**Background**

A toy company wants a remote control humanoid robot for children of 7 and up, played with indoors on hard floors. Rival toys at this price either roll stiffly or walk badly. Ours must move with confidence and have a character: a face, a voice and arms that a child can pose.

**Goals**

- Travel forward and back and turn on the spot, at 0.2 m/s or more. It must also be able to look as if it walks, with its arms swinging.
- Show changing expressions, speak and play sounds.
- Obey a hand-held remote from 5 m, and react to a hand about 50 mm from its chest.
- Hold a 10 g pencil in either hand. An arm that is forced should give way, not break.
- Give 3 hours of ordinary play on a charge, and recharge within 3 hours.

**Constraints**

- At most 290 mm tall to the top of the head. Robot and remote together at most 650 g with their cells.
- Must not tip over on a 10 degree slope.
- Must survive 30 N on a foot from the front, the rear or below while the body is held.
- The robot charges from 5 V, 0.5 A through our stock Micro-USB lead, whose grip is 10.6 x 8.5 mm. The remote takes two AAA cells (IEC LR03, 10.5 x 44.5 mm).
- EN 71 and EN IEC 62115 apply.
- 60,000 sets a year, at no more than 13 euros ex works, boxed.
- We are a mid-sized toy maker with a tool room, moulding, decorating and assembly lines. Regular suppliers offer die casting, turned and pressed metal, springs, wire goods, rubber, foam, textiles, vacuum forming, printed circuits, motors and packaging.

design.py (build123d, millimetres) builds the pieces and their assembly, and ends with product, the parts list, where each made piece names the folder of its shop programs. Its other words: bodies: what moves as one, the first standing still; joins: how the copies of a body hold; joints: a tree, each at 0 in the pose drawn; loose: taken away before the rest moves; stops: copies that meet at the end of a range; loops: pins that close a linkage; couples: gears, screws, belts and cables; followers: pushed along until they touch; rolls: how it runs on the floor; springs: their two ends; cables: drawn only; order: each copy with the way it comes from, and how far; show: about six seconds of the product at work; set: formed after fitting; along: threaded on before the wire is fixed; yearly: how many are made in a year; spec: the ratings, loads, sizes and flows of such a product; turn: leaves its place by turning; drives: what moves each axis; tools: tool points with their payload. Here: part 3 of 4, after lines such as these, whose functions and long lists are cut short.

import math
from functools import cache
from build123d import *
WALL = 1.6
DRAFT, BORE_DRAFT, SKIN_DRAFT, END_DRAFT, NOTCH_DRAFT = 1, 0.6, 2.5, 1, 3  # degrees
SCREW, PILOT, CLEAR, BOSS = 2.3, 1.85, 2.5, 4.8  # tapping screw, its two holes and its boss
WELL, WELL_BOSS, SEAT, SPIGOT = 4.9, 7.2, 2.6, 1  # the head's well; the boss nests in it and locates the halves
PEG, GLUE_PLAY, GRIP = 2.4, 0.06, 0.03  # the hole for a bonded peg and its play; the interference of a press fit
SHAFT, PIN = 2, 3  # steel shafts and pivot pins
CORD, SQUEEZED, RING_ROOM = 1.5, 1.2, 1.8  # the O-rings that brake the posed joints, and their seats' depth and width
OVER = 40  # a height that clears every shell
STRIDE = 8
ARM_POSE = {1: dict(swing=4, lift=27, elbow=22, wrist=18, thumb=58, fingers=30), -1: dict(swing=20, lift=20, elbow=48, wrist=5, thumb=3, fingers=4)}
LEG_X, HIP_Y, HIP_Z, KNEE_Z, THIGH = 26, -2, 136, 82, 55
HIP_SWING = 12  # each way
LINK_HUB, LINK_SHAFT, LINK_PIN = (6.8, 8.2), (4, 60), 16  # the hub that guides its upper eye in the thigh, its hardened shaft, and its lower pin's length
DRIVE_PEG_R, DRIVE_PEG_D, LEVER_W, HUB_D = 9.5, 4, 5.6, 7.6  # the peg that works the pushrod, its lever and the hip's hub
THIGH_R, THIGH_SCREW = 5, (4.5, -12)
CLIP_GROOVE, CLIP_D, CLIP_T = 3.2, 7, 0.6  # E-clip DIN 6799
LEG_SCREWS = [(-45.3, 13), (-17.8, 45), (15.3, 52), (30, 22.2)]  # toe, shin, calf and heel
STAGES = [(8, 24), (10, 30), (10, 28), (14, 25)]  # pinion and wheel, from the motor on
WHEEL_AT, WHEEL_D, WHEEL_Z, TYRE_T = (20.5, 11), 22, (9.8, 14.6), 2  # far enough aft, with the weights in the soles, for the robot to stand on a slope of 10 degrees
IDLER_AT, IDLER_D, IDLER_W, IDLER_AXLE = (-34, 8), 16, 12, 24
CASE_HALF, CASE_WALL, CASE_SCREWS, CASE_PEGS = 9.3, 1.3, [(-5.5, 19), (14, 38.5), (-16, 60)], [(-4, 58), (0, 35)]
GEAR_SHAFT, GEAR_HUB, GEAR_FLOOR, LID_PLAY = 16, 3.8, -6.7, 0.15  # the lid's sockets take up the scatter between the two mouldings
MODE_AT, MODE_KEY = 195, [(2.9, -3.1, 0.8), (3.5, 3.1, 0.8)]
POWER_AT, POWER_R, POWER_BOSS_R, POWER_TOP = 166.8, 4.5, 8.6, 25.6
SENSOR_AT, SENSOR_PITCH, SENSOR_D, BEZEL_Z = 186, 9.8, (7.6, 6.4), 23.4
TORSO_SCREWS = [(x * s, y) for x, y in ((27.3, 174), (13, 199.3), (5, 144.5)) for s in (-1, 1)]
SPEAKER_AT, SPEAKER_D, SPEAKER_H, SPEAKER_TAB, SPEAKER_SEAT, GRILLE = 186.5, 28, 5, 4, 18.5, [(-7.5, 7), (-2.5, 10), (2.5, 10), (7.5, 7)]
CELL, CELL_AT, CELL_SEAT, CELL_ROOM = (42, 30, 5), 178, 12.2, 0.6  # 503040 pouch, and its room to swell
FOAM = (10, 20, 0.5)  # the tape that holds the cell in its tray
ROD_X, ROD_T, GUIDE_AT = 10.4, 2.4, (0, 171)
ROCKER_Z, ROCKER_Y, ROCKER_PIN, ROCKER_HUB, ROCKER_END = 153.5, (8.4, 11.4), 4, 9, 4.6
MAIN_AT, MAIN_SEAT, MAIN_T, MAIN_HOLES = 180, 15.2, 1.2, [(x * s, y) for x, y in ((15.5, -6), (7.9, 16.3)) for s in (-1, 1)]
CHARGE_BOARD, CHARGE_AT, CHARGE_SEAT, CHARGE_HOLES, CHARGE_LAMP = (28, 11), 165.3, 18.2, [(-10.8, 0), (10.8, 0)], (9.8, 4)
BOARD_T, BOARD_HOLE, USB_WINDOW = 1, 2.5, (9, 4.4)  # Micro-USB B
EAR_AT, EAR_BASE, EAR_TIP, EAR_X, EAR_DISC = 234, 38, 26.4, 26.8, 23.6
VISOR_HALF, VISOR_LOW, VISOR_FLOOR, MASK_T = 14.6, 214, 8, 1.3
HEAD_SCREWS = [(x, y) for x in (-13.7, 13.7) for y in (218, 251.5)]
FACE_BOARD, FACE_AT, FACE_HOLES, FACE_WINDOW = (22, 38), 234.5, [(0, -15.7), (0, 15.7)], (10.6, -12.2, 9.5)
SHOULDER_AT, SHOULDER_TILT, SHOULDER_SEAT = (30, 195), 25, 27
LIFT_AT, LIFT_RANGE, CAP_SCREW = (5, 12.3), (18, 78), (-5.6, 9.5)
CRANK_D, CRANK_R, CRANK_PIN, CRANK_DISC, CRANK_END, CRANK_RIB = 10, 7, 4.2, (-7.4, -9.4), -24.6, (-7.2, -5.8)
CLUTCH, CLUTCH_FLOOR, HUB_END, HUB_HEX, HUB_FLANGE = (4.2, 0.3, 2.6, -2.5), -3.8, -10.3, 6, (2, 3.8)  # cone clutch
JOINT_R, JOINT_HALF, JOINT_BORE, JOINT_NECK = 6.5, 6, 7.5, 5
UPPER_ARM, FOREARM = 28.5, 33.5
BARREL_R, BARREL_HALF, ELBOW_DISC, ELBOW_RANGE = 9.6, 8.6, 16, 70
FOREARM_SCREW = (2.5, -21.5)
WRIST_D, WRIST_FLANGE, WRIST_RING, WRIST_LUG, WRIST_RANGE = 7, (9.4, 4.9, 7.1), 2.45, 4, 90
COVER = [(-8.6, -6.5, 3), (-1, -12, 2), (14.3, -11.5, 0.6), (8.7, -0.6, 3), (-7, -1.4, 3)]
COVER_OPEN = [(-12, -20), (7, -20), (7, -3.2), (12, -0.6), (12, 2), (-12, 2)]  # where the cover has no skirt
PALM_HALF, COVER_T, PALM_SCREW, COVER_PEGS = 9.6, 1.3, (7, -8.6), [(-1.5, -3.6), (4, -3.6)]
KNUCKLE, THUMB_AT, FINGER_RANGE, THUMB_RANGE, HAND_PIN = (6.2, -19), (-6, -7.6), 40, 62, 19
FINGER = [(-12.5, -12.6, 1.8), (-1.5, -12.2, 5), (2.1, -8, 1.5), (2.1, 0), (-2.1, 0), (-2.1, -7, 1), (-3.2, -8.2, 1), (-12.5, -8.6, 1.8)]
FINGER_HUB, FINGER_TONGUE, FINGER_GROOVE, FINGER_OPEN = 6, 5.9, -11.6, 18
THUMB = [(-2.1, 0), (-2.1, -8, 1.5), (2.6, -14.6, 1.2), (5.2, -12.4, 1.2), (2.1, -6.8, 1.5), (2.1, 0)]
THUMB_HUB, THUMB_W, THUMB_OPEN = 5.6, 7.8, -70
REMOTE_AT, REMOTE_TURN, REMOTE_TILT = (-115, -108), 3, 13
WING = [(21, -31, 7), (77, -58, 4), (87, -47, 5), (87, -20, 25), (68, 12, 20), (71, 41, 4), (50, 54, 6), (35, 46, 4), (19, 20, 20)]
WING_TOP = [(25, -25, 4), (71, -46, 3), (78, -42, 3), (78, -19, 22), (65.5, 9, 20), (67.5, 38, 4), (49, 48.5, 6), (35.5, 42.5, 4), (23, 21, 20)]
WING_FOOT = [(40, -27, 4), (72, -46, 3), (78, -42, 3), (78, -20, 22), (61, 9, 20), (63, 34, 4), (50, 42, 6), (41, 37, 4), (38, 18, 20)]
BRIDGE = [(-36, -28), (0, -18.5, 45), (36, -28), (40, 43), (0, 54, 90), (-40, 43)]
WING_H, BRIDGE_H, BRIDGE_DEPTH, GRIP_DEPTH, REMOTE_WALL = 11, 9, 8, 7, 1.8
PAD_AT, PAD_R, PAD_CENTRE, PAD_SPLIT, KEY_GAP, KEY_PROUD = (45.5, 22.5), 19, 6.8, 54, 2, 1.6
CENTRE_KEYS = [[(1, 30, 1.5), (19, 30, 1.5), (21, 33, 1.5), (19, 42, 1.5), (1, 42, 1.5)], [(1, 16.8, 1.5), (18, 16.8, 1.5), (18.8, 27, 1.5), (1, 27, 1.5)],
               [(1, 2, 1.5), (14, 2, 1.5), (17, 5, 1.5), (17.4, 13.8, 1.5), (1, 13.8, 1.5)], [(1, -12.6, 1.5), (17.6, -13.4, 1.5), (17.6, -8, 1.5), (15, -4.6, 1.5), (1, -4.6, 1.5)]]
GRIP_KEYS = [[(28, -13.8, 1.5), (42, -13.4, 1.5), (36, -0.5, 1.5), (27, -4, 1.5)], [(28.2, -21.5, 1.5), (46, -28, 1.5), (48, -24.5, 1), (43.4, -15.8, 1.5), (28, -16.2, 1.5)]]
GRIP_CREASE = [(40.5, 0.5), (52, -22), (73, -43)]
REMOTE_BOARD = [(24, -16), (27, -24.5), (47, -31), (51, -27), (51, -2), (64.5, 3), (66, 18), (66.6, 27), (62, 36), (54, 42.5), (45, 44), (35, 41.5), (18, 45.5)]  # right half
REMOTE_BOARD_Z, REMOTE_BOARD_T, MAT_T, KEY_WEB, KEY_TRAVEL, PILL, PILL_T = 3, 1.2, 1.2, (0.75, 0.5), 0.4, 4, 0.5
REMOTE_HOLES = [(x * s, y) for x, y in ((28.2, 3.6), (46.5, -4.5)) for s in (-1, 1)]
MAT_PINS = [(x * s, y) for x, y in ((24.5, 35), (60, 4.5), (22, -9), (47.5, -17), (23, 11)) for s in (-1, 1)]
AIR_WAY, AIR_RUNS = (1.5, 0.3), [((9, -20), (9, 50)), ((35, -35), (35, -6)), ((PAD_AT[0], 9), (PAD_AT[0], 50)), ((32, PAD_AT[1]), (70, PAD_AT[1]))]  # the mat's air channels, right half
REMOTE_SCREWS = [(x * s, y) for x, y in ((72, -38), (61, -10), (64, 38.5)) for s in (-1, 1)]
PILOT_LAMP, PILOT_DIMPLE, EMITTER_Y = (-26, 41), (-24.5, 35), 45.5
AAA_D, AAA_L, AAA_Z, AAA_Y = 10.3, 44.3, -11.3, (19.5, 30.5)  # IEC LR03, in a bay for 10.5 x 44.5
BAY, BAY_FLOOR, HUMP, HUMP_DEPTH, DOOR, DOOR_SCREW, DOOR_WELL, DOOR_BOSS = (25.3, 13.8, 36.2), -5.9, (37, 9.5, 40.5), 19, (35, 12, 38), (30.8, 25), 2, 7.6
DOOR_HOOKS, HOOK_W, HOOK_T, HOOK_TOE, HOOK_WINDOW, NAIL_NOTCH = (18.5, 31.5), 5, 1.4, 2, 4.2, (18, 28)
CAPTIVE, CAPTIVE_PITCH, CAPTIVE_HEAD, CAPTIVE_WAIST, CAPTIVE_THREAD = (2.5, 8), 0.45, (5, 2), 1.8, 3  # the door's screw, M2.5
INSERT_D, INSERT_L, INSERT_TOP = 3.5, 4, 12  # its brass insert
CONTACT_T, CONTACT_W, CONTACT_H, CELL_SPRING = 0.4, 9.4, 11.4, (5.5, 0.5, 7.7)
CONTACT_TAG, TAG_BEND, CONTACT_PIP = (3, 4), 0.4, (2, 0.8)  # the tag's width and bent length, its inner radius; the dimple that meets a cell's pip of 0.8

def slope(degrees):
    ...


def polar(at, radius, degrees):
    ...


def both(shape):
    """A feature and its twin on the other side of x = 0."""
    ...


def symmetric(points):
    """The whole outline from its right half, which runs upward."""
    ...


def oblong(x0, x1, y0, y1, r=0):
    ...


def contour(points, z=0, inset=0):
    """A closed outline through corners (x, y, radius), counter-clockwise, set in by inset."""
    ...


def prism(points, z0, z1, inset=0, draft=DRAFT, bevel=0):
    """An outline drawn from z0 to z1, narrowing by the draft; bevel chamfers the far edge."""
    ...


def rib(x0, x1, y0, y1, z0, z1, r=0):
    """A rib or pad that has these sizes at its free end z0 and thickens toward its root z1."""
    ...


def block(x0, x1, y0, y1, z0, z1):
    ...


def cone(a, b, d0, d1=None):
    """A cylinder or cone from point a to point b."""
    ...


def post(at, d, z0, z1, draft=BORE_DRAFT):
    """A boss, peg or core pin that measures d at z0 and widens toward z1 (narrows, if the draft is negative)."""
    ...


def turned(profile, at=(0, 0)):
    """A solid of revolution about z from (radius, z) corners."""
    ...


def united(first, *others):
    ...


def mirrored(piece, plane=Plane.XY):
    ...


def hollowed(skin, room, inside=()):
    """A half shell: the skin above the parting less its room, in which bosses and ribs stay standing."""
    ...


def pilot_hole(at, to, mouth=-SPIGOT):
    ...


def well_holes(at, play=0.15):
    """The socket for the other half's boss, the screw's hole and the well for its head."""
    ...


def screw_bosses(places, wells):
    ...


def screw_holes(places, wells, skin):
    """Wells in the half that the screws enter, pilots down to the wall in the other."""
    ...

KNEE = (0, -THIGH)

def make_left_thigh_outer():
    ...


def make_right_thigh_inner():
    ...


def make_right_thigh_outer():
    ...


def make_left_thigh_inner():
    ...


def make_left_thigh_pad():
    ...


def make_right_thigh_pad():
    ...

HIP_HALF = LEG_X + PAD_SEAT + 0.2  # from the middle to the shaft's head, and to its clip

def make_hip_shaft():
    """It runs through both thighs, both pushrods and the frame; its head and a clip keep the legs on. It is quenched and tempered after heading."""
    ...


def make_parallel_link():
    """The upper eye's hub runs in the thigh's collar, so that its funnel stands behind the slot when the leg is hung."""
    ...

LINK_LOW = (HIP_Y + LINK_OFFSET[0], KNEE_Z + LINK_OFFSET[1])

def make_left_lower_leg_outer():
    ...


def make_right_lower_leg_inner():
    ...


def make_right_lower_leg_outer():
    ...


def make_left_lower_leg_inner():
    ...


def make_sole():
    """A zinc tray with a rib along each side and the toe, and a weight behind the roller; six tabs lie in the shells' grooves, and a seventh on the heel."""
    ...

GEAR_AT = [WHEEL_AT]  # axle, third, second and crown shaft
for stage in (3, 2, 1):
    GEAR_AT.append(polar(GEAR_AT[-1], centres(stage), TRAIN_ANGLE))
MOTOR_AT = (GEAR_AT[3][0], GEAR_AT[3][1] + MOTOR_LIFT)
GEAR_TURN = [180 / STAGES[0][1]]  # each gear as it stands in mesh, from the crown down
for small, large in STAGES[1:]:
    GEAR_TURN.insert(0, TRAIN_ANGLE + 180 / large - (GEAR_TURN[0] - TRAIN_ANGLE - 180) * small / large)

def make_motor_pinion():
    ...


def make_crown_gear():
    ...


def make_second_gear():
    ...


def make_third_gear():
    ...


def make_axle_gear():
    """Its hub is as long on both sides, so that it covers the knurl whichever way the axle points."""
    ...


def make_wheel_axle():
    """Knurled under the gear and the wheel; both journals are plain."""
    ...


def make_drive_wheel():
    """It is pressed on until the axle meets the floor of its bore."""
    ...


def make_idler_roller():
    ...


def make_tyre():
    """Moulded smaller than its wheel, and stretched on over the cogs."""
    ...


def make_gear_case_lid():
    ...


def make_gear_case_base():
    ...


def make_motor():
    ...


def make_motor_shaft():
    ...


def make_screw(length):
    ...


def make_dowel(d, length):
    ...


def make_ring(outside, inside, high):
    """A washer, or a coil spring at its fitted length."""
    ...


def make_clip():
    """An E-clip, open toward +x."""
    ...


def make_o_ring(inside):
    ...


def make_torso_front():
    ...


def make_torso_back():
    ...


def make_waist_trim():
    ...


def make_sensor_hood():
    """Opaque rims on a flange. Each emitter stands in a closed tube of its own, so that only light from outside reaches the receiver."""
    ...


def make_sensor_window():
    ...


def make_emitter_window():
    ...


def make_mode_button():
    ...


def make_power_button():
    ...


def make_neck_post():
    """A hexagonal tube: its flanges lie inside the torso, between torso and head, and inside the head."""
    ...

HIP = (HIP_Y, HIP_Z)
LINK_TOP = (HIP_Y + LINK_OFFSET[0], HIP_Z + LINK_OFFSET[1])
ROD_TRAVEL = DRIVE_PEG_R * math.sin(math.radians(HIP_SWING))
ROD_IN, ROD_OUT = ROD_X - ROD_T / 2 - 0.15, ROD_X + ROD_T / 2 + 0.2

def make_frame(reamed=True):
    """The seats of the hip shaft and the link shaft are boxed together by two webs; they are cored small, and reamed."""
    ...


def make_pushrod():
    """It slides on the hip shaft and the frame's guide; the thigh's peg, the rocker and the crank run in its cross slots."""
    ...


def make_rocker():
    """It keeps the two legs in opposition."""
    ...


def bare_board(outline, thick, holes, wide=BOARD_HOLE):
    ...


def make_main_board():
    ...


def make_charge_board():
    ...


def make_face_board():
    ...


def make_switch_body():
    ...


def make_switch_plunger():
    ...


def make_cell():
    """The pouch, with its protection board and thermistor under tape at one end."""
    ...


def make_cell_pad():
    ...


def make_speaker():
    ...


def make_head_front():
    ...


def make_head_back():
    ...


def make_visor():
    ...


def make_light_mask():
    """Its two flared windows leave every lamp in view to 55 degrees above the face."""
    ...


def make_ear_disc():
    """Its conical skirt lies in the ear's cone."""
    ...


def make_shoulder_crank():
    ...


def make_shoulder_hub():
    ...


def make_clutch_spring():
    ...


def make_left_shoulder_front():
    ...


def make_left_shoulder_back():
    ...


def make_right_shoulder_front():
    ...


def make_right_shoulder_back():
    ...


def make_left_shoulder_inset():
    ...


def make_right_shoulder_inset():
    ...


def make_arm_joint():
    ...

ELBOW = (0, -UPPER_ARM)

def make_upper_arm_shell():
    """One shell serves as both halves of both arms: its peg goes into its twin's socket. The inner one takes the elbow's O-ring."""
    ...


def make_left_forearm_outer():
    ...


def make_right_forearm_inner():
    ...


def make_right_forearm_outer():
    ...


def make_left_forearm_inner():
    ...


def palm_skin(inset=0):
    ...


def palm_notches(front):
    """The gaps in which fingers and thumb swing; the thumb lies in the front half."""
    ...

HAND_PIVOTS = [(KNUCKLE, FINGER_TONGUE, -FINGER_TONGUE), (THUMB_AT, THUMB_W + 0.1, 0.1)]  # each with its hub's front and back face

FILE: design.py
def palm_half(front):
    """An O-ring on each pin, in the back half, presses fingers and thumb against the front half."""
    flange, low, high = WRIST_FLANGE
    seats = [(at, ahead if front else SQUEEZED - behind) for at, ahead, behind in HAND_PIVOTS]
    stub = Rot(-90, 0, 0) * turned([(0, -1.2), (WRIST_D / 2, -1.2), (WRIST_D / 2, low - 0.1), (flange / 2, low + 0.1), (flange / 2, high - 0.3), (0, high)])
    inside = [*screw_bosses([PALM_SCREW], not front), *[post(at, BOSS, z, OVER) for at, z in seats]]
    with BuildPart() as palm:
        add(hollowed(palm_skin(), palm_skin(WALL), inside))
        add(stub & block(-9, 9, -9, 9, 0, 9))
        if front:
            add(prism(oblong(-WRIST_LUG / 2, WRIST_LUG / 2, low + 0.15, high - 0.3), 3, 6, draft=0))  # meets the stops in the forearm
        add([*palm_notches(front), *screw_holes([PALM_SCREW], not front, palm_skin())], mode=Mode.SUBTRACT)
        if front:
            add([post(at, BOSS - 0.4, z, z + 0.5) for at, z in seats])
        else:
            add([post(at, SHAFT + 2 * RING_ROOM, z, -1) for at, z in seats], mode=Mode.SUBTRACT)
        add([post(at, SHAFT - GRIP, -1, OVER, 0) for at in (KNUCKLE, THUMB_AT)] + [post(at, SHAFT, PALM_HALF - 2.2, OVER, 0) for at in COVER_PEGS], mode=Mode.SUBTRACT)
    return palm.part


@cache
def make_left_palm_front():
    return palm_half(True)


@cache
def make_left_palm_back():
    return mirrored(palm_half(False))


def make_right_palm_front():
    return mirrored(make_left_palm_front(), Plane.YZ)


def make_right_palm_back():
    return mirrored(make_left_palm_back(), Plane.YZ)


@cache
def make_hand_cover_a():
    """On the front of the left hand and the back of the right."""
    with BuildPart() as cover:
        add(prism(COVER, 0, PALM_HALF + COVER_T, bevel=0.9))
        add(palm_skin(-0.08) & block(-30, 30, -30, 30, -1, PALM_HALF), mode=Mode.SUBTRACT)
        add(prism(COVER_OPEN, -1, PALM_HALF), mode=Mode.SUBTRACT)
        add([post(at, SHAFT - GLUE_PLAY, PALM_HALF - 2, PALM_HALF, 0) for at in COVER_PEGS])
    return cover.part


def make_hand_cover_b():
    return mirrored(make_hand_cover_a())


def finger_grooves():
    return [Solid.extrude(Face(Plane.YZ.offset(-14) * contour([(FINGER_GROOVE, z - 0.25), (FINGER_GROOVE, z + 0.25), (FINGER_GROOVE - 2, z + 0.7), (FINGER_GROOVE - 2, z - 0.7)])), (20, 0, 0)) for z in (-PALM_HALF / 2, 0, PALM_HALF / 2)]


def make_finger_block():
    with BuildPart() as fingers:
        add([prism(FINGER, 0, FINGER_TONGUE), post((0, 0), FINGER_HUB, 0, FINGER_TONGUE, -DRAFT)])
        add(prism(FINGER, 0, PALM_HALF, bevel=0.6) - post((0, 0), 12.6, -1, OVER, DRAFT))
        mirror(about=Plane.XY)
        add(finger_grooves(), mode=Mode.SUBTRACT)
        Hole((SHAFT + 0.15) / 2)
    return fingers.part


def make_thumb():
    with BuildPart() as thumb:
        add([prism(THUMB, 0, THUMB_W / 2, bevel=0.4), post((0, 0), THUMB_HUB, 0, THUMB_W / 2, -DRAFT)])
        mirror(about=Plane.XY)
        Hole((SHAFT + 0.15) / 2)
    return thumb.part


# ---------------------------------------------------------------- remote
def remote_floor(y):
    """The plane on which the remote lies, in its own frame."""
    return -GRIP_DEPTH - (y - WING_FOOT[1][1]) * slope(REMOTE_TILT)


def pillow(rim, top, height, inset, tilt=0):
    """A cushion from the outline at the seam to a smaller, flat top, which may rise toward +y by tilt."""
    wires = []
    for angle in (0, 22, 45, 68, 90):
        up, inward = math.sin(math.radians(angle)), 0.08 * angle / 90 + 0.92 * (1 - math.cos(math.radians(angle)))
        lean, base = math.atan(up * slope(tilt)), -1 - inset / 2
        points = [[a + (b - a) * inward for a, b in zip(p, q)] for p, q in zip(rim, top)]
        seat = Plane((0, 0, base + (height - inset - base) * up), x_dir=(1, 0, 0), z_dir=(0, -math.sin(lean), math.cos(lean)))
        wires.append(seat * contour([(x, y / math.cos(lean), r) for x, y, r in points], 0, inset * (1 - 0.45 * up ** 3)))
    return Solid.make_loft(wires)


def hump(inset=0):
    wide, low, high = HUMP
    return prism(oblong(-wide, wide, low, high, 4), 2, HUMP_DEPTH - inset, inset - 1, 3)


def cell_bay(grow=0):
    wide, low, high = BAY
    return prism(oblong(-wide, wide, low, high), -BAY_FLOOR - grow, OVER, -grow, -BORE_DRAFT)


def door_outline():
    wide, low, high = DOOR
    return oblong(-wide, wide, low, high, 2.5)


@cache
def remote_skin(lower, inset=0):
    """Both shells are drawn with their outside up."""
    if lower:
        wing = pillow(WING, WING_FOOT, -remote_floor(0), inset, REMOTE_TILT)
        skin = united(prism(BRIDGE, -1 - inset / 2, BRIDGE_DEPTH - inset, inset, 3, 2.5 - inset / 2), *both(wing), hump(inset))
        well = post(DOOR_SCREW, DOOR_BOSS + 0.6 + 2 * inset, HUMP_DEPTH - DOOR_WELL - WALL - inset, HUMP_DEPTH - 1)
        return skin.cut(cell_bay(inset), prism(door_outline(), HUMP_DEPTH - WALL - inset, OVER, -0.15 - inset, -DRAFT), well).solid()
    return united(prism(BRIDGE, -1 - inset / 2, BRIDGE_H - inset, inset, 3, 2.5 - inset / 2), *both(pillow(WING, WING_TOP, WING_H, inset)))


def key_wires(z, inset):
    """The outlines of the right half's eleven keys, and the height of the shell round each."""
    wires = [(contour(key, z, inset), BRIDGE_H) for key in CENTRE_KEYS] + [(contour(key, z, inset), WING_H) for key in GRIP_KEYS]
    wires.append((Wire.make_circle(PAD_CENTRE - inset, Plane((*PAD_AT, z))), WING_H))
    inner, outer = PAD_CENTRE + KEY_GAP + inset, PAD_R - inset
    for start, end in zip(PAD_CUTS, PAD_CUTS[1:]):
        shy = lambda r: math.degrees(math.asin((KEY_GAP / 2 + inset) / r))
        arc = lambda r: [Vector(*polar(PAD_AT, r, a), z) for a in (start + shy(r), (start + end) / 2, end - shy(r))]
        far, near = arc(outer), arc(inner)[::-1]
        wires.append((Wire([Edge.make_three_point_arc(*far), Edge.make_line(far[2], near[0]), Edge.make_three_point_arc(*near), Edge.make_line(near[2], far[0])]), WING_H))
    return wires


def key_prisms(z0, z1, inset):
    return [solid for wire, _ in key_wires(z0, inset) for solid in both(Solid.extrude(Face(wire), (0, 0, z1 - z0)))]


PAD_CUTS = [-PAD_SPLIT, PAD_SPLIT, 180 - PAD_SPLIT, 180 + PAD_SPLIT, 360 - PAD_SPLIT]
KEY_CENTRES = [(s * x, y) for x, y in [(sum(p[0] for p in key[:2] + key[-2:]) / 4, sum(p[1] for p in key[:2] + key[-2:]) / 4) for key in CENTRE_KEYS + GRIP_KEYS]
               + [PAD_AT] + [polar(PAD_AT, 14, a) for a in (0, 90, 180, 270)] for s in (1, -1)]
MAT_Z = REMOTE_BOARD_Z + REMOTE_BOARD_T
PILLS = [Pos(*at, MAT_Z + KEY_TRAVEL) for at in KEY_CENTRES]


def emitter_notch():
    return cone((0, EMITTER_Y + 1.2, 0), (0, 56, 0), 5.1)


def grip_crease():
    """A fine groove from the thumb's keys out to the tip of the grip."""
    edge = lambda z, half: [Vector(x + half, y + half * 0.6, z) for x, y in GRIP_CREASE]
    rim = lambda z, half: Wire([Edge.make_three_point_arc(*edge(z, half)), Edge.make_line(edge(z, half)[2], edge(z, -half)[2]),
                                Edge.make_three_point_arc(*edge(z, -half)[::-1]), Edge.make_line(edge(z, -half)[0], edge(z, half)[0])])
    return Solid.make_loft([rim(WING_H - 0.4, 0.2), rim(WING_H + 0.2, 0.6)], ruled=True)


def make_remote_top():
    skin = remote_skin(False)
    pinch = [post(at, 2.2, MAT_Z + MAT_T - 0.15, OVER) for at in MAT_PINS]  # they press the mat onto the board
    with BuildPart() as top:
        add(hollowed(skin, remote_skin(False, REMOTE_WALL), [*screw_bosses(REMOTE_SCREWS, False), *[post(at, BOSS - 0.2, MAT_Z, OVER) for at in REMOTE_HOLES], *pinch]))
        add(both(grip_crease()), mode=Mode.SUBTRACT)
        add([*[pilot_hole(at, 7) for at in REMOTE_SCREWS], *[pilot_hole(at, WING_H - 1.2, MAT_Z) for at in REMOTE_HOLES], emitter_notch()], mode=Mode.SUBTRACT)
        add([*key_prisms(5, WING_H + 2, -0.25), post(PILOT_LAMP, 3, 5, OVER, 0), post(PILOT_DIMPLE, 1.4, BRIDGE_H - 0.4, WING_H, 10)], mode=Mode.SUBTRACT)
    return top.part


def contact_slots():
    """Where the tags pass through the bay's floor."""
    half = CONTACT_TAG[0] / 2 + 0.2
    return [slot for y in AAA_Y for slot in both(prism(oblong(BAY[0] - 1.1, BAY[0], y - half, y + half), 2, -BAY_FLOOR + 0.5, draft=0))]


def hook_windows():
    """The door's hooks go down through the ledge and under the wall beside it."""
    half = HOOK_W / 2 + 0.3
    return [prism(oblong(-DOOR[0] - 0.15, HOOK_WINDOW - DOOR[0], y - half, y + half), 14, HUMP_DEPTH - 1, draft=0) for y in DOOR_HOOKS]


def make_remote_bottom():
    (wide, low, high), foot = BAY, INSERT_TOP - INSERT_L
    props = [(s * x, y) for x, y in (PAD_AT, (36, -18), (9, -2)) for s in (-1, 1)]
    inside = [*screw_bosses(REMOTE_SCREWS, True), post(DOOR_SCREW, 2 * INSERT_D + 1, foot, OVER)]
    with BuildPart() as bottom:
        add(hollowed(remote_skin(True), remote_skin(True, REMOTE_WALL), [*inside, *[post(at, 3, -1, OVER) for at in props]]))
        add([post(at, 3 - 2 * slope(BORE_DRAFT) * (REMOTE_BOARD_Z - 1.05), 0.05 - REMOTE_BOARD_Z, -1) for at in props])  # they bear the board under the keys
        lip = wide - CONTACT_T - 0.15  # the contacts slide down behind these ribs
        add(prism(oblong(-lip, lip, sum(AAA_Y) / 2 - 0.6, sum(AAA_Y) / 2 + 0.6), -BAY_FLOOR - 0.1, -BAY_FLOOR + 2.2, draft=BORE_DRAFT))
        add([piece for y0, y1 in ((low - 0.3, low + 2), (high - 2, high + 0.3)) for piece in both(rib(lip - 0.8, lip - 0.1, y0, y1, -AAA_Z, -BAY_FLOOR - 0.1))])
        add([*[hole for at in REMOTE_SCREWS for hole in well_holes(at, 0.4)], emitter_notch(), *contact_slots(), *hook_windows()], mode=Mode.SUBTRACT)
        # The insert is melted in from inside, against a shoulder; its hole is drawn as that leaves it
        add([post(DOOR_SCREW, INSERT_D - GRIP, foot - 1, INSERT_TOP, 0), post(DOOR_SCREW, CAPTIVE[0] + 0.3, INSERT_TOP, HUMP_DEPTH, 0)], mode=Mode.SUBTRACT)
        add(prism(oblong(*NAIL_NOTCH, DOOR[1] - 1.1, DOOR[1] + 1), HUMP_DEPTH - WALL, OVER, draft=-DRAFT), mode=Mode.SUBTRACT)  # for a fingernail
    return bottom.part


HOOK_TOP = HUMP_DEPTH - WALL - REMOTE_WALL - 0.1


def make_battery_door(tapped=True):
    """Two hooks hold one end. The screw at the other goes through a tapped hole, in which its waist then turns freely: it stays with the door (EN IEC 62115)."""
    end, toe = -DOOR[0], HOOK_TOP
    with BuildPart() as door:
        add(prism(door_outline(), HUMP_DEPTH, HUMP_DEPTH - WALL))
        add(both(rib(11, 12.2, BAY[1] + 1, BAY[2] - 1, AAA_D / 2 - AAA_Z + 0.1, HUMP_DEPTH - WALL)))  # they hold the cells down
        for y in DOOR_HOOKS:
            add([prism(oblong(end + 0.03, end + HOOK_T, y - HOOK_W / 2, y + HOOK_W / 2), HUMP_DEPTH - WALL, toe, draft=0),
                 prism(oblong(end - HOOK_TOE, end + HOOK_T, y - HOOK_W / 2, y + HOOK_W / 2), toe, toe - HOOK_T, draft=0)])
        add(post(DOOR_SCREW, DOOR_BOSS, HUMP_DEPTH - DOOR_WELL - WALL, HUMP_DEPTH - 1))
        add([post(DOOR_SCREW, CAPTIVE_HEAD[0] + 0.4, HUMP_DEPTH - DOOR_WELL, OVER), post(DOOR_SCREW, CAPTIVE[0] if tapped else 1.6, 0, OVER, 0)], mode=Mode.SUBTRACT)
    return door.part


def make_door_screw():
    """A captive pan head screw: threaded at its end only."""
    (d, long), (head, high), r = CAPTIVE, CAPTIVE_HEAD, CAPTIVE_WAIST / 2
    with BuildPart() as screw:
        with BuildSketch(Plane.XZ):
            Polygon((0, -long), (d / 2 - 0.3, -long), (d / 2, 0.3 - long), (d / 2, CAPTIVE_THREAD - long), (r, CAPTIVE_THREAD - long + 0.3), (r, 0),
                    (head / 2, 0), (head / 2, 0.9), (1.5, high), (0, high), align=None)
        revolve(axis=Axis.Z)
        add([block(-1.2, 1.2, -0.3, 0.3, 0.8, high), block(-0.3, 0.3, -1.2, 1.2, 0.8, high)], mode=Mode.SUBTRACT)
    return screw.part


def make_door_insert():
    with BuildPart() as insert:
        Cylinder(INSERT_D / 2, INSERT_L, align=(Align.CENTER, Align.CENTER, Align.MAX))
        Hole(CAPTIVE[0] / 2)
    return insert.part

def make_key_mat():
    """Twenty-two keys stand on thin webs of 40 Shore A, which give at about 3 N; each is moulded onto a carbon pill that bridges its contact. Channels vent the room under each key to the mat's edge."""
    half, deep = AIR_WAY[0] / 2, AIR_WAY[1]
    with BuildPart() as mat:
        add(prism(symmetric(REMOTE_BOARD), MAT_Z, MAT_Z + MAT_T, 0.3, draft=0))
        for (wire, shell), (upper, _) in zip(key_wires(MAT_Z + MAT_T, 0), key_wires(0, 0.5)):
            side, top = Solid.extrude(Face(wire), (0, 0, shell + KEY_PROUD - 0.5 - MAT_Z - MAT_T)), shell + KEY_PROUD
            add(both(side) + both(Solid.make_loft([Pos(0, 0, top - 0.5 - MAT_Z - MAT_T) * wire, Pos(0, 0, top) * upper], ruled=True)))
        add(key_prisms(MAT_Z, MAT_Z + MAT_T - KEY_WEB[1], -KEY_WEB[0]), mode=Mode.SUBTRACT)
        add([channel for (x0, y0), (x1, y1) in AIR_RUNS for channel in both(block(x0 - half, x1 + half, y0 - half, y1 + half, MAT_Z, MAT_Z + deep))], mode=Mode.SUBTRACT)
        add([place * make_carbon_pill() for place in PILLS], mode=Mode.SUBTRACT)
        add([post(at, BOSS + 0.2, 0, MAT_Z + MAT_T, 0) for at in REMOTE_HOLES] + [post(PILOT_LAMP, 3, 0, MAT_Z + MAT_T, 0)], mode=Mode.SUBTRACT)
    return mat.part


@cache
def make_carbon_pill():
    with BuildPart() as pill:
        Cylinder(PILL / 2, PILL_T, align=(Align.CENTER, Align.CENTER, Align.MIN))
    return pill.part


def make_remote_board():
    return bare_board(symmetric(REMOTE_BOARD), REMOTE_BOARD_T, REMOTE_HOLES)


def make_emitter():
    """A 5 mm infrared lamp, its legs bent up to the board."""
    with BuildPart() as lamp:
        add(Rot(-90, 0, 0) * turned([(0, 0), (2.9, 0), (2.9, 1), (2.5, 1), (2.5, 6.1), (2.2, 7.3), (1.3, 8.25), (0, 8.6)]))
        add(both(block(1, 1.5, -3.2, 0.2, -0.25, 0.25)) + both(block(1, 1.5, -3.2, -2.7, 0, REMOTE_BOARD_Z)))
    return lamp.part


TAG_FLAT = REMOTE_WALL + math.pi / 2 * (TAG_BEND + CONTACT_T / 2) + CONTACT_TAG[1]  # through the floor, round the bend and on
TAG_HOLE, PIP_AT = 1.5, BAY_FLOOR - AAA_Z


def contact_places(bridge):
    """Across the plate: each has a dimple and a tag."""
    return [y - sum(AAA_Y) / 2 for y in AAA_Y] if bridge else [0]


def contact_outline(bridge):
    x, tag, long = contact_places(bridge)[-1], CONTACT_TAG[0] / 2, TAG_FLAT
    half = x + CONTACT_W / 2
    return symmetric([(x - tag, 0, 0.3), (x - tag, -long, 0.4)] * bridge + [(x + tag, -long, 0.4), (x + tag, 0, 0.3), (half, 0, 0.8), (half, CONTACT_H, 0.8)])


def contact(bridge, bent=True):
    """Its tags are bent over under the bay's floor once it is in, and keep it there. A tag's hole is the die's pilot, and takes the lead."""
    (top, high), (wide, leg), outer = CONTACT_PIP, CONTACT_TAG, TAG_BEND + CONTACT_T
    with BuildPart() as plate:
        add(prism(contact_outline(bridge), 0, CONTACT_T, draft=0))
        for x in contact_places(bridge):
            add(cone((x, PIP_AT, CONTACT_T), (x, PIP_AT, CONTACT_T + high), top + 2 * high, top))
            add(cone((x, PIP_AT, 0), (x, PIP_AT, high), top + 2 * high, top), mode=Mode.SUBTRACT)
            add(post((x, TAG_HOLE - TAG_FLAT), TAG_HOLE, -1, 1, 0), mode=Mode.SUBTRACT)
        if bent:
            pivot = Pos(0, -REMOTE_WALL, -TAG_BEND)
            legs = plate.part & block(-20, 20, -TAG_FLAT - 1, leg - TAG_FLAT, -1, 1)
            add(block(-20, 20, -TAG_FLAT - 1, -REMOTE_WALL, -1, 1), mode=Mode.SUBTRACT)
            for x in contact_places(bridge):
                ring = cone((x - wide / 2, 0, 0), (x + wide / 2, 0, 0), 2 * outer) - cone((x - wide, 0, 0), (x + wide, 0, 0), 2 * TAG_BEND)
                add(pivot * (ring & block(-20, 20, -outer, 0, 0, outer)))
            add([pivot * Rot(90, 0, 0) * Pos(0, TAG_FLAT - leg, TAG_BEND) * solid for solid in legs.solids()])
    return plate.part


def make_cell_contact():
    return contact(False)


def make_bridge_contact():
    return contact(True)


CELL_GAP = 2 * (BAY[0] - CONTACT_T) - CONTACT_PIP[1] - AAA_L


def make_cell_spring():
    return make_ring(CELL_SPRING[0], CELL_SPRING[0] - 2 * CELL_SPRING[1], CELL_GAP)


def make_aaa_cell():
    with BuildPart() as cell:
        add([post((0, 0), AAA_D, 0, AAA_L - 1.2, 0), post((0, 0), 3.7, AAA_L - 1.2, AAA_L, 0)])
        chamfer(cell.edges().filter_by(GeomType.CIRCLE).filter_by(lambda edge: edge.radius > 4), 0.4)
    return cell.part


# ---------------------------------------------------------------- where everything stands; side is 1 for the robot's left, -1 for its right
SIDES = {1: "left", -1: "right"}
FRONT, SIDE, TURNED = Location(Plane.XZ), Location(Plane.YZ), Rot(0, 180, 0)
RAISED = Pos(0, 0, KNEE_Z + THIGH * math.cos(math.radians(STRIDE)) - HIP_Z)
BODY, INNER = RAISED * FRONT, RAISED * SIDE
BACK = BODY * TURNED
REMOTE = Pos(*REMOTE_AT, -remote_floor(0) * math.cos(math.radians(REMOTE_TILT))) * Rot(0, 0, REMOTE_TURN) * Rot(REMOTE_TILT, 0, 0)
UNDER = REMOTE * TURNED
ROD_LIFT = -DRIVE_PEG_R * math.sin(math.radians(STRIDE))  # of the left pushrod
ROCKER_AT = BODY * Pos(0, ROCKER_Z, -ROCKER_Y[1]) * Rot(0, 0, math.degrees(math.asin(ROD_LIFT / ROD_X)))
CRANK_SWING = math.degrees(math.asin(ROD_LIFT * math.cos(math.radians(SHOULDER_TILT)) / CRANK_R))
MAIN_PLACE, CHARGE_PLACE = BODY * Pos(0, MAIN_AT, MAIN_SEAT - MAIN_T), BACK * Pos(0, CHARGE_AT, CHARGE_SEAT - BOARD_T)
FACE_PLACE = BODY * Pos(0, FACE_AT, VISOR_FLOOR - WALL - BOARD_T)
SWITCHES = [BODY * Pos(0, y, MAIN_SEAT) for y in (MODE_AT, POWER_AT)]
CONTACTS = [UNDER * Pos(BAY[0], y, -BAY_FLOOR) * SIDE * TURNED for y in AAA_Y]
CELL_SEATS = [UNDER * Pos(way * (BAY[0] - CONTACT_T), y, -AAA_Z) * Rot(0, -90 * way, 0) for way, y in zip((1, -1), AAA_Y)]


def facing(side):
    return Location() if side > 0 else TURNED


def thigh_at(side):
    return RAISED * Pos(side * LEG_X, *HIP) * Rot(-side * STRIDE, 0, 0) * SIDE


def link_at(side):
    return RAISED * Pos(side * LEG_X, *LINK_TOP) * Rot(-side * STRIDE, 0, 0) * SIDE


def foot_at(side):
    return Pos(side * LEG_X, -side * THIGH * math.sin(math.radians(STRIDE)), 0)


def shin_at(side):
    return foot_at(side) * SIDE


def gear_at(side, shaft):
    return shin_at(side) * Pos(*GEAR_AT[shaft]) * Rot(0, 0, GEAR_TURN[shaft])


def wheel_at(side):
    return shin_at(side) * Pos(*WHEEL_AT) * facing(side)


def motor_at(side):
    return shin_at(side) * Pos(*MOTOR_AT) * Rot(90, 0, 0)


def rod_at(side):
    return INNER * Pos(0, side * ROD_LIFT, side * ROD_X)


def shoulder_at(side, swing):
    """y runs out along the shoulder's axis, z to the front."""
    return BODY * Pos(side * SHOULDER_AT[0], SHOULDER_AT[1]) * Rot(0, 0, side * (SHOULDER_TILT - 90)) * Rot(0, -side * swing, 0)


def crank_at(side):
    return shoulder_at(side, side * CRANK_SWING) * Rot(-90, 0, 0)


def cap_at(side):
    return shoulder_at(side, ARM_POSE[side]["swing"])


def hub_at(side):
    return cap_at(side) * Rot(-90, 0, 0)


def joint_at(side):
    return cap_at(side) * Pos(side * LIFT_AT[0], LIFT_AT[1]) * Rot(0, 0, side * (90 - SHOULDER_TILT + ARM_POSE[side]["lift"]))


def upper_arm_at(side):
    return joint_at(side) * Rot(0, 90, 0)


def forearm_at(side):
    return upper_arm_at(side) * Pos(*ELBOW) * Rot(0, 0, -ARM_POSE[side]["elbow"])


def hand_at(side):
    return forearm_at(side) * Pos(0, -FOREARM) * Rot(0, side * ARM_POSE[side]["wrist"] - 90, 0)


def in_hand(side, at, z=0):
    return hand_at(side) * Pos(side * at[0], at[1], z)


def thumb_at(side):
    return in_hand(side, THUMB_AT, THUMB_W / 2 + 0.1) * facing(side) * Rot(0, 0, THUMB_OPEN + ARM_POSE[side]["thumb"])


def fingers_at(side):
    return in_hand(side, KNUCKLE) * facing(side) * Rot(0, 0, FINGER_OPEN - ARM_POSE[side]["fingers"])


def driven(frame, places, side, seat=SEAT):
    """Screws whose heads bear at that height, on that side of the frame's parting."""
    return [frame * Pos(*at, side * seat) * facing(side) for at in places]


# Each set of screws: the body that it belongs to, its length and its places.
SCREWS = {"torso": ("torso", 8, driven(BACK, TORSO_SCREWS, 1)), "head": ("torso", 8, driven(BACK, HEAD_SCREWS, 1)),
          "main board": ("torso", 6, driven(MAIN_PLACE, MAIN_HOLES, -1, 0)), "charge board": ("torso", 6, driven(CHARGE_PLACE, CHARGE_HOLES, -1, 0)),
          "face board": ("torso", 10, driven(FACE_PLACE, FACE_HOLES, -1, 0)), "remote": ("remote", 8, driven(UNDER, REMOTE_SCREWS, 1)),
          "remote board": ("remote", 6, driven(REMOTE, REMOTE_HOLES, -1, -REMOTE_BOARD_Z))}
for s, side in SIDES.items():
    SCREWS |= {f"{side} guide": ("torso", 8, driven(INNER, [GUIDE_AT], s, ROD_OUT + 0.5)),
               f"{side} thigh": (f"{side} thigh", 8, driven(thigh_at(s), [KNEE, THIGH_SCREW], -s)),
               f"{side} lower leg": (f"{side} lower leg", 8, driven(shin_at(s), LEG_SCREWS, -s)),
               f"{side} case": (f"{side} lower leg", 8, driven(shin_at(s), CASE_SCREWS, 1)),
               f"{side} clutch": (f"{side} shoulder", 8, driven(hub_at(s), [(0, 0)], -1, 0.5 - HUB_END)),
               f"{side} shoulder": (f"{side} shoulder", 8, driven(cap_at(s), [(s * x, y) for x, y in (LIFT_AT, CAP_SCREW)], -1)),
               f"{side} forearm": (f"{side} forearm", 8, driven(forearm_at(s), [(0, 0), FOREARM_SCREW], -s)),
               f"{side} palm": (f"{side} hand", 8, driven(in_hand(s, PALM_SCREW), [(0, 0)], -1))}
SCREW_NAMES = {6: "Short screw", 8: "Shell screw", 10: "Long screw"}


def screw_places(length):
    return [place for _, long, places in SCREWS.values() if long == length for place in places]


if __name__ == "__main__":
    screw, washer, upper_shell = {length: make_screw(length) for length in SCREW_NAMES}, make_ring(7, 3.2, 0.5), make_upper_arm_shell()
    sole, link, rod, ear_disc = make_sole(), make_parallel_link(), make_pushrod(), make_ear_disc()
    large_ring, small_ring = make_o_ring(WRIST_D), make_o_ring(SHAFT)
    base, lid, motor, shaft, pinion = make_gear_case_base(), make_gear_case_lid(), make_motor(), make_motor_shaft(), make_motor_pinion()
    crown, second, third, axle_gear = make_crown_gear(), make_second_gear(), make_third_gear(), make_axle_gear()
    axle, wheel, tyre, idler = make_wheel_axle(), make_drive_wheel(), make_tyre(), make_idler_roller()
    gear_shaft, idler_axle, knee_pin, hand_pin = make_dowel(SHAFT, GEAR_SHAFT), make_dowel(SHAFT, IDLER_AXLE), make_dowel(PIN, LINK_PIN), make_dowel(SHAFT, HAND_PIN)
    crank, hub, spring, joint = make_shoulder_crank(), make_shoulder_hub(), make_clutch_spring(), make_arm_joint()
    cover_a, cover_b, fingers, thumb = make_hand_cover_a(), make_hand_cover_b(), make_finger_block(), make_thumb()
    switch, plunger, plate, cell_spring, aaa = make_switch_body(), make_switch_plunger(), make_cell_contact(), make_cell_spring(), make_aaa_cell()
    emitter_window, pill = make_emitter_window(), make_carbon_pill()
    assembly = Compound(children=[
        BODY * make_torso_front(),  # Torso front-1
        BACK * make_torso_back(),  # Torso back-1
        BODY * make_waist_trim(),  # Waist trim-1
        BODY * make_sensor_hood(),  # Sensor hood-1
        BODY * Pos(0, SENSOR_AT) * make_sensor_window(),  # Sensor window-1
        *[BODY * Pos(s * SENSOR_PITCH, SENSOR_AT) * emitter_window for s in SIDES],  # Emitter window
        BODY * make_mode_button(),  # Mode button-1
        BODY * make_power_button(),  # Power button-1
        MAIN_PLACE * make_main_board(),  # Main board-1
        *[place * switch for place in SWITCHES],  # Switch body
        *[place * plunger for place in SWITCHES],  # Switch plunger
        CHARGE_PLACE * make_charge_board(),  # Charge board-1
        BACK * Pos(0, SPEAKER_AT, SPEAKER_SEAT) * make_speaker(),  # Speaker-1
        BACK * Pos(0, CELL_AT, CELL_SEAT - CELL[2]) * make_cell(),  # Battery-1
        BACK * Pos(0, CELL_AT, CELL_SEAT - CELL[2] - FOAM[2]) * make_cell_pad(),  # Battery pad-1
        INNER * make_frame(),  # Frame-1
        INNER * Pos(*LINK_TOP, -LINK_SHAFT[1] / 2) * make_dowel(*LINK_SHAFT),  # Link shaft-1
        INNER * Pos(*HIP, HIP_HALF) * make_hip_shaft(),  # Hip shaft-1
        INNER * Pos(*HIP, -HIP_HALF - CLIP_T) * Rot(0, 0, 70) * make_clip(),  # Hip clip-1
        *[rod_at(s) * Pos(0, 0, -ROD_T / 2) * rod for s in SIDES],  # Pushrod
        *[INNER * Pos(*GUIDE_AT, s * ROD_OUT) * facing(s) * washer for s in SIDES],  # Guide washer
        ROCKER_AT * make_rocker(),  # Rocker-1
        BODY * make_neck_post(),  # Neck post-1
        BODY * make_head_front(),  # Head front-1
        BACK * make_head_back(),  # Head back-1
        BODY * make_visor(),  # Visor-1
        BODY * make_light_mask(),  # Light mask-1
        FACE_PLACE * make_face_board(),  # Face board-1
        *[BODY * Pos(s * EAR_X, EAR_AT) * Rot(0, s * 90, 0) * ear_disc for s in SIDES],  # Ear disc
        thigh_at(1) * make_left_thigh_outer(),  # Left thigh outer shell-1
        thigh_at(1) * make_left_thigh_inner(),  # Left thigh inner shell-1
        thigh_at(1) * make_left_thigh_pad(),  # Left thigh pad-1
        thigh_at(-1) * make_right_thigh_outer(),  # Right thigh outer shell-1
        thigh_at(-1) * make_right_thigh_inner(),  # Right thigh inner shell-1
        thigh_at(-1) * make_right_thigh_pad(),  # Right thigh pad-1
        *[link_at(s) * facing(-s) * link for s in SIDES],  # Parallel link
        shin_at(1) * make_left_lower_leg_outer(),  # Left lower leg outer shell-1
        shin_at(1) * make_left_lower_leg_inner(),  # Left lower leg inner shell-1
        shin_at(-1) * make_right_lower_leg_outer(),  # Right lower leg outer shell-1
        shin_at(-1) * make_right_lower_leg_inner(),  # Right lower leg inner shell-1
        *[foot_at(s) * sole for s in SIDES],  # Sole
        *[shin_at(s) * Pos(*LINK_LOW, -LINK_PIN / 2) * knee_pin for s in SIDES],  # Link pin
        *[shin_at(s) * Pos(*IDLER_AT) * idler for s in SIDES],  # Idler roller
        *[shin_at(s) * Pos(*IDLER_AT, -IDLER_AXLE / 2) * idler_axle for s in SIDES],  # Idler axle
        *[shin_at(s) * base for s in SIDES],  # Gear case base
        *[shin_at(s) * lid for s in SIDES],  # Gear case lid
        *[motor_at(s) * motor for s in SIDES],  # Motor
        *[motor_at(s) * shaft for s in SIDES],  # Motor shaft
        *[motor_at(s) * pinion for s in SIDES],  # Motor pinion
        *[gear_at(s, k) * Pos(0, 0, -GEAR_SHAFT / 2) * gear_shaft for s in SIDES for k in (1, 2, 3)],  # Gear shaft
        *[gear_at(s, 3) * crown for s in SIDES],  # Crown gear
        *[gear_at(s, 2) * second for s in SIDES],  # Second gear
        *[gear_at(s, 1) * third for s in SIDES],  # Third gear
        *[gear_at(s, 0) * axle_gear for s in SIDES],  # Axle gear
        *[wheel_at(s) * axle for s in SIDES],  # Wheel axle
        *[wheel_at(s) * wheel for s in SIDES],  # Drive wheel
        *[wheel_at(s) * tyre for s in SIDES],  # Tyre
        *[crank_at(s) * crank for s in SIDES],  # Shoulder crank
        *[hub_at(s) * hub for s in SIDES],  # Shoulder hub
        *[hub_at(s) * Pos(0, 0, HUB_END) * spring for s in SIDES],  # Clutch spring
        *[hub_at(s) * Pos(0, 0, HUB_END - 0.5) * washer for s in SIDES],  # Clutch washer
        cap_at(1) * make_left_shoulder_front(),  # Left shoulder front shell-1
        cap_at(1) * make_left_shoulder_back(),  # Left shoulder back shell-1
        cap_at(1) * make_left_shoulder_inset(),  # Left shoulder inset-1
        cap_at(-1) * make_right_shoulder_front(),  # Right shoulder front shell-1
        cap_at(-1) * make_right_shoulder_back(),  # Right shoulder back shell-1
        cap_at(-1) * make_right_shoulder_inset(),  # Right shoulder inset-1
        *[joint_at(s) * joint for s in SIDES],  # Arm joint
        *[joint_at(s) * Pos(0, 0, SQUEEZED / 2 - JOINT_HALF) * large_ring for s in SIDES],  # Lift O-ring
        *[hand_at(s) * Pos(0, WRIST_RING) * Rot(90, 0, 0) * large_ring for s in SIDES],  # Wrist O-ring
        *[forearm_at(s) * Pos(0, 0, s * (RING_ROOM / 2 - BARREL_HALF)) * large_ring for s in SIDES],  # Elbow O-ring
        *[upper_arm_at(s) * facing(half * s) * upper_shell for half in (1, -1) for s in SIDES],  # Upper arm shell
        forearm_at(1) * make_left_forearm_outer(),  # Left forearm outer shell-1
        forearm_at(1) * make_left_forearm_inner(),  # Left forearm inner shell-1
        forearm_at(-1) * make_right_forearm_outer(),  # Right forearm outer shell-1
        forearm_at(-1) * make_right_forearm_inner(),  # Right forearm inner shell-1
        hand_at(1) * make_left_palm_front(),  # Left palm front-1
        hand_at(1) * make_left_palm_back(),  # Left palm back-1
        hand_at(-1) * make_right_palm_front(),  # Right palm front-1
        hand_at(-1) * make_right_palm_back(),  # Right palm back-1
        *[hand_at(s) * facing(s) * cover_a for s in SIDES],  # Hand cover A
        *[hand_at(s) * facing(s) * cover_b for s in SIDES],  # Hand cover B
        *[fingers_at(s) * fingers for s in SIDES],  # Finger block
        *[thumb_at(s) * thumb for s in SIDES],  # Thumb
        *[in_hand(s, at, -HAND_PIN / 2) * hand_pin for at in (KNUCKLE, THUMB_AT) for s in SIDES],  # Hand pin
        *[in_hand(s, at, behind - SQUEEZED / 2) * small_ring for at, _, behind in HAND_PIVOTS for s in SIDES],  # Hand O-ring
        REMOTE * make_remote_top(),  # Remote top shell-1
        UNDER * make_remote_bottom(),  # Remote bottom shell-1
        REMOTE * make_key_mat(),  # Key mat-1
        *[REMOTE * place * pill for place in PILLS],  # Carbon pill
        REMOTE * Pos(0, 0, REMOTE_BOARD_Z) * make_remote_board(),  # Remote board-1
        REMOTE * Pos(0, EMITTER_Y) * make_emitter(),  # Infrared emitter-1
        UNDER * make_battery_door(),  # Battery door-1
        UNDER * Pos(*DOOR_SCREW, HUMP_DEPTH - DOOR_WELL) * make_door_screw(),  # Door screw-1
        UNDER * Pos(*DOOR_SCREW, INSERT_TOP) * make_door_insert(),  # Door insert-1
        *[place * plate for place in CONTACTS],  # Cell contact
        UNDER * Pos(-BAY[0], sum(AAA_Y) / 2, -BAY_FLOOR) * SIDE * make_bridge_contact(),  # Bridge contact-1
        *[place * cell_spring for place in CELL_SEATS],  # Cell spring
        *[place * Pos(0, 0, CELL_GAP) * aaa for place in CELL_SEATS],  # AAA cell
        *[place * screw[6] for place in screw_places(6)],  # Short screw
        *[place * screw[8] for place in screw_places(8)],  # Shell screw
        *[place * screw[10] for place in screw_places(10)],  # Long screw
    ])


# ---------------------------------------------------------------- the product
def spot(frame, x=0, y=0, z=0):
    return [round(v, 3) for v in (frame * Pos(x, y, z)).position]


def way(frame, x=0, y=0, z=0):
    return [round(v, 5) for v in ((frame * Pos(x, y, z)).position - frame.position).normalized()]


def screws(key):
    """The copies of one set of screws."""
    _, length, places = SCREWS[key]
    before = list(SCREWS)[:list(SCREWS).index(key)]
    first = sum(len(SCREWS[other][2]) for other in before if SCREWS[other][1] == length)
    return [f"{SCREW_NAMES[length]}-{first + k + 1}" for k in range(len(places))]


def put(copies, direction=None, travel=30):
    return {"put": [copies] if isinstance(copies, str) else copies} | ({"from": direction, "travel": travel} if direction else {})


def drive_in(key, travel=35):
    return put(screws(key), way(SCREWS[key][2][0], z=1), travel)


def group(name, *steps):
    return {"group": name, "steps": list(steps)}


def hinge(name, on, moves, frame, axis, at=(0, 0, 0), limits=None, drawn=0, **more):
    """limits are the joint's own ends; drawn is where it stands between them."""
    joint = {"name": name, "type": "hinge", "on": on, "moves": moves, "at": spot(frame, *at), "axis": way(frame, *axis)} | more
    return joint | ({"range": [round(end - drawn, 2) for end in limits]} if limits else {})


def made(names, material, finish):
    return {name: {"folder": name.lower().replace(" shell", "").replace(" ", "_"), "material": material, "finish": finish} for name in names}


def handed(*names):
    return [f"{side.capitalize()} {name}" for side in SIDES.values() for name in names]


def limb(s):
    """One leg, its pushrod and its arm."""
    side, n, pose = SIDES[s], 1 + (s < 0), ARM_POSE[s]
    one, own, of = (lambda name: f"{name}-{n}"), (lambda name: f"{side.capitalize()} {name}-1"), (lambda name: f"{side} {name}")
    shafts, uppers, pins = [f"Gear shaft-{3 * n - k}" for k in range(3)], [one("Upper arm shell"), f"Upper arm shell-{n + 2}"], [one("Hand pin"), f"Hand pin-{n + 2}"]
    covers, rings = [one("Hand cover A"), one("Hand cover B")][::s], [one("Hand O-ring"), f"Hand O-ring-{n + 2}"]
    bodies = {of("thigh"): [own("thigh outer shell"), own("thigh inner shell"), own("thigh pad")], of("link"): [one("Parallel link")],
              of("lower leg"): [own("lower leg outer shell"), own("lower leg inner shell"), *map(one, ("Sole", "Link pin", "Idler axle", "Gear case base", "Gear case lid", "Motor")), *shafts],
              of("wheel"): [*map(one, ("Wheel axle", "Axle gear", "Drive wheel", "Tyre"))], of("idler"): [one("Idler roller")],
              of("third gear"): [one("Third gear")], of("second gear"): [one("Second gear")], of("crown gear"): [one("Crown gear")], of("rotor"): [one("Motor shaft"), one("Motor pinion")],
              of("pushrod"): [one("Pushrod")], of("crank"): [one("Shoulder crank")],
              of("shoulder"): [own("shoulder front shell"), own("shoulder back shell"), own("shoulder inset"), *map(one, ("Shoulder hub", "Clutch spring", "Clutch washer", "Lift O-ring"))],
              of("upper arm"): [one("Arm joint"), *uppers], of("forearm"): [own("forearm outer shell"), own("forearm inner shell"), one("Elbow O-ring")],
              of("hand"): [own("palm front"), own("palm back"), *covers, *pins, *rings, one("Wrist O-ring")], of("fingers"): [one("Finger block")], of("thumb"): [one("Thumb")]}
    for key, (body, *_) in SCREWS.items():
        if body in bodies:
            bodies[body] += screws(key)
    joins = [[own("thigh pad"), own("thigh outer shell"), "glue"], [one("Motor pinion"), one("Motor shaft"), "press"],
             [one("Axle gear"), one("Wheel axle"), "press"], [one("Drive wheel"), one("Wheel axle"), "press"],
             [one("Tyre"), one("Drive wheel"), "press"],  # it is stretched on over the cogs
             [own("shoulder inset"), own("shoulder front shell"), "glue"], [*uppers, "glue"], [covers[0], own("palm front"), "glue"], [covers[1], own("palm back"), "glue"],
             *[[pin, own(half), "press"] for pin in pins for half in ("palm back", "palm front")]]
    z, leg = (0, 0, 1), of("lower leg")
    joints = [hinge(of("hip"), "torso", of("thigh"), thigh_at(s), z, limits=(-HIP_SWING, HIP_SWING), drawn=-s * STRIDE, holds_by="load"),  # the feet's drives place it through the floor
              hinge(of("knee"), of("thigh"), leg, thigh_at(s), z, (*KNEE, 0)), hinge(of("link"), "torso", of("link"), link_at(s), z),
              hinge(of("wheel"), leg, of("wheel"), shin_at(s), z, (*WHEEL_AT, 0)), hinge(of("idler"), leg, of("idler"), shin_at(s), z, (*IDLER_AT, 0)),
              *[hinge(of(gear), leg, of(gear), gear_at(s, k), z) for k, gear in enumerate(("third gear", "second gear", "crown gear"), 1)],
              hinge(of("rotor"), leg, of("rotor"), motor_at(s), (0, 0, -1)),
              {"name": of("pushrod"), "type": "slide", "on": "torso", "moves": of("pushrod"), "at": spot(rod_at(s), *GUIDE_AT), "axis": [0, 0, 1],
               "range": [round(end * ROD_TRAVEL - s * ROD_LIFT, 3) for end in (-1, 1)]},
              hinge(of("crank"), "torso", of("crank"), crank_at(s), (0, 0, -s)),
              hinge(of("shoulder"), of("crank"), of("shoulder"), hub_at(s), (0, 0, -s), holds_by=[one("Shoulder hub"), one("Shoulder crank")],
                    after={of("arm lift"): LIFT_RANGE[1] - pose["lift"]}),  # the clutch has no stop; with the arm lifted, it passes the head
              hinge(of("arm lift"), of("shoulder"), of("upper arm"), joint_at(s), (0, 0, s), limits=LIFT_RANGE, drawn=pose["lift"], holds_by=[one("Lift O-ring"), one("Arm joint")]),
              hinge(of("elbow"), of("upper arm"), of("forearm"), forearm_at(s), (0, 0, -1), limits=(0, ELBOW_RANGE), drawn=pose["elbow"], holds_by=[one("Elbow O-ring"), uppers[1]]),
              hinge(of("wrist"), of("forearm"), of("hand"), hand_at(s), (0, s, 0), limits=(-WRIST_RANGE, WRIST_RANGE), drawn=pose["wrist"], holds_by=[one("Wrist O-ring"), own("forearm inner shell")]),
              hinge(of("fingers"), of("hand"), of("fingers"), fingers_at(s), (0, 0, -1), limits=(0, FINGER_RANGE), drawn=pose["fingers"], holds_by=[rings[0], one("Finger block")]),
              hinge(of("thumb"), of("hand"), of("thumb"), thumb_at(s), z, limits=(0, THUMB_RANGE), drawn=pose["thumb"], holds_by=[rings[1], one("Thumb")])]
    loops = [{"between": [of("link"), leg], "at": spot(link_at(s), *KNEE), "axis": [1, 0, 0]},
             {"between": [of("pushrod"), of("thigh")], "type": "slot", "at": spot(thigh_at(s), DRIVE_PEG_R, 0, s * (ROD_X - LEG_X)), "axis": [1, 0, 0], "along": [0, 1, 0]},
             {"between": [of("pushrod"), "rocker"], "type": "slot", "at": spot(ROCKER_AT, s * ROD_X, 0, 4), "axis": [0, 1, 0], "along": [1, 0, 0]}]
    stops = {of("hip"): [own("thigh inner shell"), "Link shaft-1"], of("arm lift"): [one("Arm joint"), own("shoulder front shell")], of("elbow"): [own("forearm outer shell"), uppers[0]],
             of("fingers"): [one("Finger block"), own("palm front")], of("thumb"): [one("Thumb"), own("palm front")]}
    train = [("wheel", "Axle gear"), ("third gear", "Third gear"), ("second gear", "Second gear"), ("crown gear", "Crown gear"), ("rotor", "Motor pinion")]
    couples = [{"follows": of(fast[0]), "drive": of(slow[0]), "ratio": (1 if fast[0] == "rotor" else -1) * large / small, "between": [one(fast[1]), one(slow[1])]}
               for slow, fast, (small, large) in zip(train, train[1:], STAGES[::-1])]
    out, inward, right, front = [s, 0, 0], [-s, 0, 0], [1, 0, 0], way(hand_at(s), z=1)
    arm_out, arm_in, cap_front, axis = way(forearm_at(s), z=s), way(forearm_at(s), z=-s), way(cap_at(s), z=1), way(hub_at(s), z=-1)
    leg_steps = [group(of("motor"), put([one("Motor"), one("Motor shaft")]), put(one("Motor pinion"), [0, 0, -1], 12)),
                 group(of("axle"), put(one("Wheel axle")), put(one("Axle gear"), inward)),
                 group(of("tyred wheel"), put(one("Drive wheel")), put(one("Tyre"), out, 12)),
                 group(of("drive"), put(one("Gear case base")), put(shafts, right), *[put(one(gear), right) for gear in ("Second gear", "Crown gear", "Third gear")],
                       put("@" + of("axle"), right, 40), put("@" + of("motor"), right), put(one("Gear case lid"), right), drive_in(of("case")), put("@" + of("tyred wheel"), out)),
                 group(of("leg"), put(own("lower leg outer shell")), put("@" + of("drive"), inward, 45), put([one("Idler axle"), one("Link pin")], inward),
                       put([one("Idler roller"), one("Sole"), one("Parallel link")], inward, 40), put(own("lower leg inner shell"), inward), drive_in(of("lower leg")),
                       put(own("thigh outer shell"), out), put(own("thigh inner shell"), inward), drive_in(of("thigh")))]
    arm_steps = [group(of("hand"), put(own("palm back")), put(pins, front), put(rings, front), put([one("Finger block"), one("Thumb")], front), put(own("palm front"), front), drive_in(of("palm")),
                       put(covers[0], front), put(covers[1], way(hand_at(s), z=-1)), put(one("Wrist O-ring"), way(hand_at(s), y=1), 12)),
                 group(of("upper arm"), put(uppers[0]), put(one("Arm joint"), arm_in), put(uppers[1], arm_in)),
                 group(of("forearm lid"), put(own("forearm inner shell")), put(one("Elbow O-ring"), arm_out, 15)),
                 group(of("lower arm"), put(own("forearm outer shell")), put("@" + of("upper arm"), arm_in), put("@" + of("hand"), arm_in), put("@" + of("forearm lid"), arm_in), drive_in(of("forearm"))),
                 group(of("clutch"), put(one("Shoulder hub")), *[put(one(piece), axis) for piece in ("Shoulder crank", "Clutch spring", "Clutch washer")], drive_in(of("clutch"))),
                 group(of("arm"), put(own("shoulder back shell")), put(one("Lift O-ring"), cap_front), put("@" + of("clutch"), cap_front), put("@" + of("lower arm"), cap_front, 40), put(own("shoulder front shell"), cap_front),
                       drive_in(of("shoulder")), put(own("shoulder inset"), cap_front))]
    return {"bodies": bodies, "joins": joins, "joints": joints, "loops": loops, "couples": couples, "groups": leg_steps + arm_steps,
            "rod steps": [put(one("Pushrod"), out, 40), put(one("Guide washer"), out), drive_in(of("guide"))],
            "leg steps": [put("@" + of("leg"), out, 45)],
            "hang steps": [put(own("thigh pad"), out), put("@" + of("arm"), way(hub_at(s), z=1), 30)],
            "stops": [{"joint": joint["name"], "at": end, "between": stops[joint["name"]]} for joint in joints if joint["name"] in stops for end in joint["range"]],
            "followers": [{"joint": of("crank"), "between": [one("Shoulder crank"), one("Pushrod")], "pushed": True}],
            "springs": [{"copy": one("Clutch spring"), "from": [of("shoulder"), spot(hub_at(s), z=HUB_END)], "to": [of("crank"), spot(hub_at(s), z=CLUTCH_FLOOR)]}],
            "drives": [{"joint": of("wheel"), "by": [one("Motor"), one("Motor shaft")], "rated": 0.015, "peak": 0.035, "speed": 1200, "brake": False}],
            "tools": [{"on": own("palm front"), "at": spot(in_hand(s, (0, -13))), "payload_kg": 0.01}],
            "wheels": [[of("wheel"), one("Tyre")], [of("idler"), one("Idler roller")]]}


LIMBS = [limb(s) for s in SIDES]


def of_limbs(key):
    return [item for half in LIMBS for item in half[key]]


AHEAD, BEHIND, UP, DOWN = [0, -1, 0], [0, 1, 0], way(REMOTE, z=1), way(REMOTE, z=-1)
